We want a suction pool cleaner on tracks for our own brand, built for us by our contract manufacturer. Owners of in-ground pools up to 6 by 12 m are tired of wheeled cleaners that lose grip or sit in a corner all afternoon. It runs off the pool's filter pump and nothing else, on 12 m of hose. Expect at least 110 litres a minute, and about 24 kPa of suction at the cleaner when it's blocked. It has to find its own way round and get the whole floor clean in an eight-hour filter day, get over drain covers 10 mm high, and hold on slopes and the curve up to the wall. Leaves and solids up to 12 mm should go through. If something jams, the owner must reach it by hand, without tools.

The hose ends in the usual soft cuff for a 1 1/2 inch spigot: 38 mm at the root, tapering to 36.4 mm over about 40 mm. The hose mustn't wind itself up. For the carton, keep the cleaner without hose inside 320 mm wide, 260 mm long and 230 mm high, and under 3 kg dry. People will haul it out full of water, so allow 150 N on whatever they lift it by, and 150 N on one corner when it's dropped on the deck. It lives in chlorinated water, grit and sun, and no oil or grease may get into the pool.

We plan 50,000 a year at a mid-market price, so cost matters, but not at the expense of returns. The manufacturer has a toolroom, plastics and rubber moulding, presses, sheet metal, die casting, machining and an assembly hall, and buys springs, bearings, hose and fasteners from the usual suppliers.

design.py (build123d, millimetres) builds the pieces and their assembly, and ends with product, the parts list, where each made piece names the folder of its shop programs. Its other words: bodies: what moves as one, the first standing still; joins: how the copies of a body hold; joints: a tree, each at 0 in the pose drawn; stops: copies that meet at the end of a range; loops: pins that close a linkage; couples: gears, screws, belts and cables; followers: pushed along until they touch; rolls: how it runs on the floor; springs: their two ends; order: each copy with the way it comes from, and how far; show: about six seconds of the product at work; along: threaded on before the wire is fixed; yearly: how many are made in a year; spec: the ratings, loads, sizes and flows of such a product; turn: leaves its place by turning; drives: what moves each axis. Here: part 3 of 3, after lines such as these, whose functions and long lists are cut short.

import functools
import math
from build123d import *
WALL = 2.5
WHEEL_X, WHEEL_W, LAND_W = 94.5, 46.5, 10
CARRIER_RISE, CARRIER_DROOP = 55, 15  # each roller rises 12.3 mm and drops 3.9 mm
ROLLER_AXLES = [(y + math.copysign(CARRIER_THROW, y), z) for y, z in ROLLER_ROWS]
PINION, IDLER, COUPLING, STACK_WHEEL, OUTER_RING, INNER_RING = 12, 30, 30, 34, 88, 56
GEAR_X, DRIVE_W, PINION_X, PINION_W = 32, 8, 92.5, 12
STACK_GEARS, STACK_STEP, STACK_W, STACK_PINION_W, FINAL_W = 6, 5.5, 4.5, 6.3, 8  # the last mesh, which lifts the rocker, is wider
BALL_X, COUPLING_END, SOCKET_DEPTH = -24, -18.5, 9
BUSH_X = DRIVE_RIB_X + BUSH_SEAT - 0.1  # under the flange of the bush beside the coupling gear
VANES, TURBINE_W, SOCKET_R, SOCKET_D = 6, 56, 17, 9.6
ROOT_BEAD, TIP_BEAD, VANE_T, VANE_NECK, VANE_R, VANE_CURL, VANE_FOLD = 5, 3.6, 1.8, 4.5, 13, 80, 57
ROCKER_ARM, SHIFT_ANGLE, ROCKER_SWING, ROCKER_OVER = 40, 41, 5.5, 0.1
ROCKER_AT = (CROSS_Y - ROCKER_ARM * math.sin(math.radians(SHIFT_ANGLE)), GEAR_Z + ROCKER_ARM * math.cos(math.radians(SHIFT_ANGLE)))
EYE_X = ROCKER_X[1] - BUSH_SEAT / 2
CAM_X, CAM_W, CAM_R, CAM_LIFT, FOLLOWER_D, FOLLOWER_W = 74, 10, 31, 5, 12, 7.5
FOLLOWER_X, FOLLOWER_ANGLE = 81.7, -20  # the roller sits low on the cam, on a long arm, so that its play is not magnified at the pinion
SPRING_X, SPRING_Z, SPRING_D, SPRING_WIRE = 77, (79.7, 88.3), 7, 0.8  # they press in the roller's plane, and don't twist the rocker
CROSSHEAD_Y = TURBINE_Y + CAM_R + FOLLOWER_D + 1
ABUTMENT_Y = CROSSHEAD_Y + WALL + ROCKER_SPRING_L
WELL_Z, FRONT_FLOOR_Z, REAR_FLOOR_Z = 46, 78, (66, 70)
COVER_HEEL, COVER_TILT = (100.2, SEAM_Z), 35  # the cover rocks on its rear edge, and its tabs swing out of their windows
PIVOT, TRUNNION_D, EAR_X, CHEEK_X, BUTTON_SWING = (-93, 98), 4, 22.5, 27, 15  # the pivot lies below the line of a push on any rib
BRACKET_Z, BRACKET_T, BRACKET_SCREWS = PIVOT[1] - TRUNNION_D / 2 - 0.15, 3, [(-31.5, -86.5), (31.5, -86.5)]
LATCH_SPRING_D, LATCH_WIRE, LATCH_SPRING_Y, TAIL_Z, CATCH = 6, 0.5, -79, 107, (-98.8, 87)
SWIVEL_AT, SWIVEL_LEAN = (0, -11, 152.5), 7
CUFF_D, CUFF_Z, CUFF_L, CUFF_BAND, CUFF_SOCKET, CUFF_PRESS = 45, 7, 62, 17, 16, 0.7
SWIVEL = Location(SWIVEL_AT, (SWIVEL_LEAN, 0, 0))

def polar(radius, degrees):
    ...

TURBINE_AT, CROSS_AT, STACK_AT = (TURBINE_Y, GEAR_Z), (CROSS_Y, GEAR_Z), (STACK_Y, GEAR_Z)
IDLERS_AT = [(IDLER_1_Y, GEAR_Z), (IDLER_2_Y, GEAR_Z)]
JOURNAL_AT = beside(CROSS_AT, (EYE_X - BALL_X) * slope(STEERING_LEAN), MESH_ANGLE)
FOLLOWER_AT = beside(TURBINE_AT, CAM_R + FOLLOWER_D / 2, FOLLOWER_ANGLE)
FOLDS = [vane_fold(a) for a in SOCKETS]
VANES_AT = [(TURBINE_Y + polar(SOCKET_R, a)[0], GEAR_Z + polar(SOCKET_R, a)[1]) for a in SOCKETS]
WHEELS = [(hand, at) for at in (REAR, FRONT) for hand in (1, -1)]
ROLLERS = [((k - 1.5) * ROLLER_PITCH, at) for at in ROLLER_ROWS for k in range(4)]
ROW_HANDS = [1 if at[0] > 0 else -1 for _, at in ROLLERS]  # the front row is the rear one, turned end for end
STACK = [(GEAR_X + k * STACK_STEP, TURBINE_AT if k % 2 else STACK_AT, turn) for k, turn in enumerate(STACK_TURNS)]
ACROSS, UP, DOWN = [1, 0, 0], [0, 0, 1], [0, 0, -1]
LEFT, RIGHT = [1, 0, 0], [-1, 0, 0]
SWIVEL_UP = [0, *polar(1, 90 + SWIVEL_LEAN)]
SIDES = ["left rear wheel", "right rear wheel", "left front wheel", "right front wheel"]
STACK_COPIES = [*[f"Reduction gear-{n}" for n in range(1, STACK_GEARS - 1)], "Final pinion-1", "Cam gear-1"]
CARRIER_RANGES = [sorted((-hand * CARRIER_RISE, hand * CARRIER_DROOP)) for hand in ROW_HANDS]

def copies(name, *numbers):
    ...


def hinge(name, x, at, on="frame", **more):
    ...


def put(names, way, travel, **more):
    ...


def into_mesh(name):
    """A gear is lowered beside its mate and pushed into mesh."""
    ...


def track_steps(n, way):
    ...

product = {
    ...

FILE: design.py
    "bodies": {
        "frame": ["Chassis-1"],
        "turbine": ["Turbine hub-1"],
        **{f"vane {n}": [f"Vane-{n}"] for n in range(1, VANES + 1)},
        "idler 1": ["Idler gear-1"], "idler 2": ["Idler gear-2"],
        "cross shaft": ["Coupling gear-1", "Short half shaft-1"],
        "steering shaft": ["Steering shaft-1"],
        **{name: [f"{'Rear' if n < 3 else 'Front'} wheel-{2 - n % 2}", f"Inboard bearing outer-{n}",
                  f"Outboard bearing outer-{n}"] for n, name in enumerate(SIDES, 1)},
        **{f"reduction {n}": [name] for n, name in enumerate(STACK_COPIES[:-1], 1)},
        "cam": ["Cam gear-1", "Steering cam-1"],
        "rocker": ["Steering rocker-1", "Roller pin-1", "Shaft bush-3"],
        "cam roller": ["Cam roller-1"],
        **{f"carrier {n}": [f"Roller carrier-{n}"] for n in range(1, len(ROLLERS) + 1)},
        **{f"roller {n}": [f"Roller-{n}"] for n in range(1, len(ROLLERS) + 1)},
        "swivel": ["Hose cone-1", "Swivel keeper-1", "Hose cuff-1", "Leader hose-1"],
        "button": ["Release button-1"],
    },
    "joins": [
        ["Inlet throat-1", "Chassis-1", "snap"], ["Grip-1", "Handle-1", "overmould"],
        ["Swivel keeper-1", "Hose cone-1", "snap"], ["Leader hose-1", "Hose cuff-1", "weld"], ["Roller pin-1", "Steering rocker-1", "press"],
        ["Hose cuff-1", "Hose cone-1", "press"],  # the standard plain taper, over which the cuff is stretched
        ["Stack pin-1", "Chassis-1", "press"], ["Shaft bush-1", "Chassis-1", "press"], ["Shaft bush-2", "Right frame-1", "press"],
        ["Shaft bush-3", "Steering rocker-1", "press"], ["Short half shaft-1", "Coupling gear-1", "press"],
        *[[f"Wheel screw-{n}", f"Hub cap-{n}", "press"] for n in range(1, 5)],  # so that the cap turns its screw
        *[[f"Axle insert-{n}", f"{'Left' if n % 2 else 'Right'} frame-1", "press"] for n in range(1, 5)],  # melted in hot
        *[[f"{place} bearing outer-{n}", f"{'Rear' if n < 3 else 'Front'} wheel-{2 - n % 2}", "press"] for n in range(1, 5) for place in ("Inboard", "Outboard")],
    ],

    "joints": [
        hinge("turbine", 0, TURBINE_AT),
        *[hinge(f"vane {n}", 0, at, "turbine", range=[-fold, VANE_FOLD - fold], holds_by="load") for n, (at, fold) in enumerate(zip(VANES_AT, FOLDS), 1)],
        *[hinge(f"idler {n}", -GEAR_X, at) for n, at in enumerate(IDLERS_AT, 1)],
        hinge("cross shaft", -BUSH_X, CROSS_AT),
        {"name": "steering shaft", "type": "ball", "on": "cross shaft", "moves": "steering shaft", "at": [BALL_X, *CROSS_AT], "axis": ACROSS,
         "range": {"tilt": [-2.1, 2.1], "lean": [-2.1, 2.1], "turn": [-1, 1]}},
        *[hinge(name, hand * (WHEEL_X + WHEEL_W / 2), at) for name, (hand, at) in zip(SIDES, WHEELS)],
        *[hinge(f"reduction {n}", x, at) for n, (x, at, _) in enumerate(STACK[:-1], 1)],
        hinge("cam", CAM_X, TURBINE_AT),
        hinge("rocker", FOLLOWER_X, ROCKER_AT, range=[-ROCKER_SWING, ROCKER_OVER]),
        hinge("cam roller", FOLLOWER_X, FOLLOWER_AT, "rocker"),
        # A roller rises over a bump while the cleaner stands, and drops only over a hollow or when it is lifted
        *[hinge(f"carrier {n}", x, ROLLER_AXLES[n > 4], range=CARRIER_RANGES[n - 1], lifted=True) for n, (x, _) in enumerate(ROLLERS, 1)],
        *[hinge(f"roller {n}", x, at, f"carrier {n}") for n, (x, at) in enumerate(ROLLERS, 1)],
        {"name": "swivel", "type": "hinge", "on": "frame", "moves": "swivel", "at": list(SWIVEL_AT), "axis": SWIVEL_UP},
        hinge("button", 0, PIVOT, range=[-BUTTON_SWING, 0]),
    ],
    "loops": [{"between": ["steering shaft", "rocker"], "type": "slot", "at": [EYE_X, *JOURNAL_AT],
               "axis": [0, *polar(1, 90 + SHIFT_ANGLE)], "along": ACROSS}],
    "couples": [
        {"follows": "idler 1", "drive": "turbine", "ratio": -PINION / IDLER, "between": ["Idler gear-1", "Turbine hub-1"]},
        {"follows": "idler 2", "drive": "idler 1", "ratio": -1, "between": ["Idler gear-2", "Idler gear-1"]},
        {"follows": "cross shaft", "drive": "idler 2", "ratio": -IDLER / COUPLING, "between": ["Coupling gear-1", "Idler gear-2"]},
        {"follows": "right rear wheel", "drive": "cross shaft", "ratio": PINION / OUTER_RING, "between": ["Rear wheel-2", "Short half shaft-1"]},
        # Forward mesh only. Swung over, the same pinion turns the inner ring backward at PINION / INNER_RING
        {"follows": "left rear wheel", "drive": "cross shaft", "ratio": PINION / OUTER_RING, "between": ["Rear wheel-1", "Steering shaft-1"]},
        *[{"follows": SIDES[n + 1], "drive": SIDES[n - 1], "between": [f"Front wheel-{n}", f"Rear wheel-{n}"], "belt": f"Track-{n}"} for n in (1, 2)],
        *[{"follows": f"reduction {n}" if n < STACK_GEARS else "cam", "drive": f"reduction {n - 1}" if n > 1 else "turbine", "ratio": -PINION / STACK_WHEEL,
           "between": [STACK_COPIES[n - 1], STACK_COPIES[n - 2] if n > 1 else "Turbine hub-1"]} for n in range(1, STACK_GEARS + 1)],
    ],
    # The cam turns once in 517 turns of the turbine. In each of its three notches the rocker swings the left pinion over to the inner ring, and that track reverses
    "followers": [
        {"joint": "rocker", "between": ["Cam roller-1", "Steering cam-1"], "toward": -1},
        # It is the water that presses each vane open against the chamber
        *[{"joint": f"vane {n}", "between": [f"Vane-{n}", "Turbine cover-1", "Chassis-1"], "toward": -1} for n in range(1, VANES + 1)],
    ],
    "stops": [
        *[{"joint": f"carrier {n}", "at": end, "between": [f"Roller carrier-{n}", f"Roller axle-{1 + (n > 4)}"]}
          for n, ends in enumerate(CARRIER_RANGES, 1) for end in ends],
        {"joint": "button", "at": 0, "between": ["Release button-1", "Cover-1"]},
        {"joint": "button", "at": -BUTTON_SWING, "between": ["Release button-1", "Latch bracket-1"]},
        *[{"joint": "rocker", "at": end, "between": ["Steering rocker-1", "Left frame-1"]} for end in (-ROCKER_SWING, ROCKER_OVER)],
    ],
    "springs": [
        {"copy": "Latch spring-1", "from": ["frame", [0, LATCH_SPRING_Y, BRACKET_Z]], "to": ["button", [0, LATCH_SPRING_Y, TAIL_Z]]},
        *[{"copy": f"Rocker spring-{n}", "from": ["rocker", [SPRING_X, CROSSHEAD_Y + WALL, z]], "to": ["frame", [SPRING_X, ABUTMENT_Y, z]]}
          for n, z in enumerate(SPRING_Z, 1)],
    ],
    # The turbine is the only motor: 10 kPa across its vanes when running (82 L/min), 24 kPa when stalled (91 L/min); 229 rpm gives 12.5 rpm at the rear wheels
    "drives": [{"joint": "turbine", "by": ["Turbine cover-1", "Turbine hub-1"], "rated": 0.15, "peak": 0.35, "speed": 1375}],
    "rolls": {"along": [0, -1, 0], "wheels": [[f"roller {n}", f"Roller-{n}"] for n in range(1, len(ROLLERS) + 1)]},
    "order": [
        {"put": ["Chassis-1"]},
        put("Cross tube-1", DOWN, 30), put(copies("Tube screw", 1, 2), UP, 30), put("Inlet throat-1", DOWN, 20),
        {"group": "rotor", "steps": [{"put": ["Turbine hub-1"]}, *[put(f"Vane-{n}", LEFT, 70) for n in range(1, VANES + 1)]]},
        put("@rotor", UP, 70), put("Turbine shaft-1", RIGHT, 180),
        *[put(name, LEFT, 60) if n % 2 == 0 else into_mesh(name) for n, name in enumerate(STACK_COPIES, 1)],
        put("Stack pin-1", LEFT, 60), put("Steering cam-1", LEFT, 30),
        into_mesh("Idler gear-1"), put("Gear pin-1", RIGHT, 60), into_mesh("Idler gear-2"), put("Gear pin-2", RIGHT, 60),
        put("Shaft retainer-1", UP, 30), put(copies("Case screw", 13, 14), UP, 30),
        put("Shaft bush-1", RIGHT, 50), into_mesh("Coupling gear-1"), put("Short half shaft-1", RIGHT, 60),
        {"group": "right side", "steps": [{"put": ["Right frame-1"]}, put(copies("Axle insert", 2, 4), LEFT, 15), put("Shaft bush-2", LEFT, 15)]},
        put("@right side", RIGHT, 30), put(copies("Case screw", 5, 6, 7, 8), RIGHT, 70),
        put(copies("Roller axle", 1, 2), LEFT, 190),
        *[step for n, hand in enumerate(ROW_HANDS, 1) for step in (
            {"group": f"roller {n}", "steps": [{"put": [f"Roller-{n}"]}, put(f"Roller carrier-{n}", [hand, 0, 0], 45)]}, put(f"@roller {n}", LEFT, 190))],
        {"group": "rocker", "steps": [{"put": ["Steering rocker-1"]}, put("Shaft bush-3", RIGHT, 15), put("Cam roller-1", RIGHT, 15), put("Roller pin-1", RIGHT, 20),
                                      put(copies("Rocker spring", 1, 2), [0, 1, 0], 5)]},
        # The rocker is parked by a rod through the frame, which is drawn out once the side is screwed on
        {"group": "left side", "steps": [{"put": ["Left frame-1"]}, put(copies("Axle insert", 1, 3), RIGHT, 15), put("@rocker", RIGHT, 20),
                                        put("Steering shaft-1", RIGHT, 35)]},
        put("@left side", LEFT, 135), put(copies("Case screw", 1, 2, 3, 4), LEFT, 70),
        {"group": "swivel", "steps": [{"put": ["Turbine cover-1"]}, put("Swivel ring-1", SWIVEL_UP, 10), put("Hose cone-1", SWIVEL_UP, 25),
                                      put("Swivel keeper-1", [-v for v in SWIVEL_UP], 60)]},
        *track_steps(1, LEFT), *track_steps(2, RIGHT),
        {"group": "handle", "steps": [{"put": ["Handle-1"]}, put("Grip-1", UP, 30)]},
        {"group": "cover", "steps": [{"put": ["Cover-1"]}, put("@handle", UP, 40), put(copies("Handle screw", 1, 2), DOWN, 70), put("Release button-1", DOWN, 45),
                                     put("Latch spring-1", DOWN, 30), put("Latch bracket-1", DOWN, 30), put(copies("Case screw", 15, 16), DOWN, 40),
                                     put("@swivel", [-v for v in SWIVEL_UP], 110), put(copies("Case screw", 9, 10, 11, 12), DOWN, 70)]},
        # The tabs are hooked in and the nose is lowered; the hook's ramp swings the button aside on the way
        put("@cover", UP, 130, turn={"at": [0, *COVER_HEEL], "axis": ACROSS, "angle": -COVER_TILT}),
        {"group": "hose", "steps": [{"put": ["Hose cuff-1"]}, put("Leader hose-1", SWIVEL_UP, 25)]},
        put("@hose", SWIVEL_UP, 50),
    ],
    "show": [
        {"move": {"turbine": -3300, "roll": 193, "swivel": 60}, "seconds": 2.5, "steady": True},
        {"move": {"turbine": -6600, "roll": 386, "swivel": -130}, "seconds": 2.5, "steady": True},
        {"move": {"carrier 2": CARRIER_RISE, "carrier 3": CARRIER_RISE, "button": -BUTTON_SWING}, "seconds": 0.5},
        {"move": {"carrier 2": 0, "carrier 3": 0, "button": 0}, "seconds": 0.5},
    ],
    "spec": {
        "size": [299, 226, None],
        "loads": [{"on": "Handle-1", "newtons": 150, "way": UP}, {"on": "Rear wheel-1", "newtons": 150, "way": UP}],  # lifted full of water; set down hard
        "grams": 2680,
        "flows": [{"of": "water", "in": [0, -22, WELL_Z - 26], "out": tuple((SWIVEL * Pos(0, 0, CUFF_Z + CUFF_L)).position), "bore": 12}],
    },
}
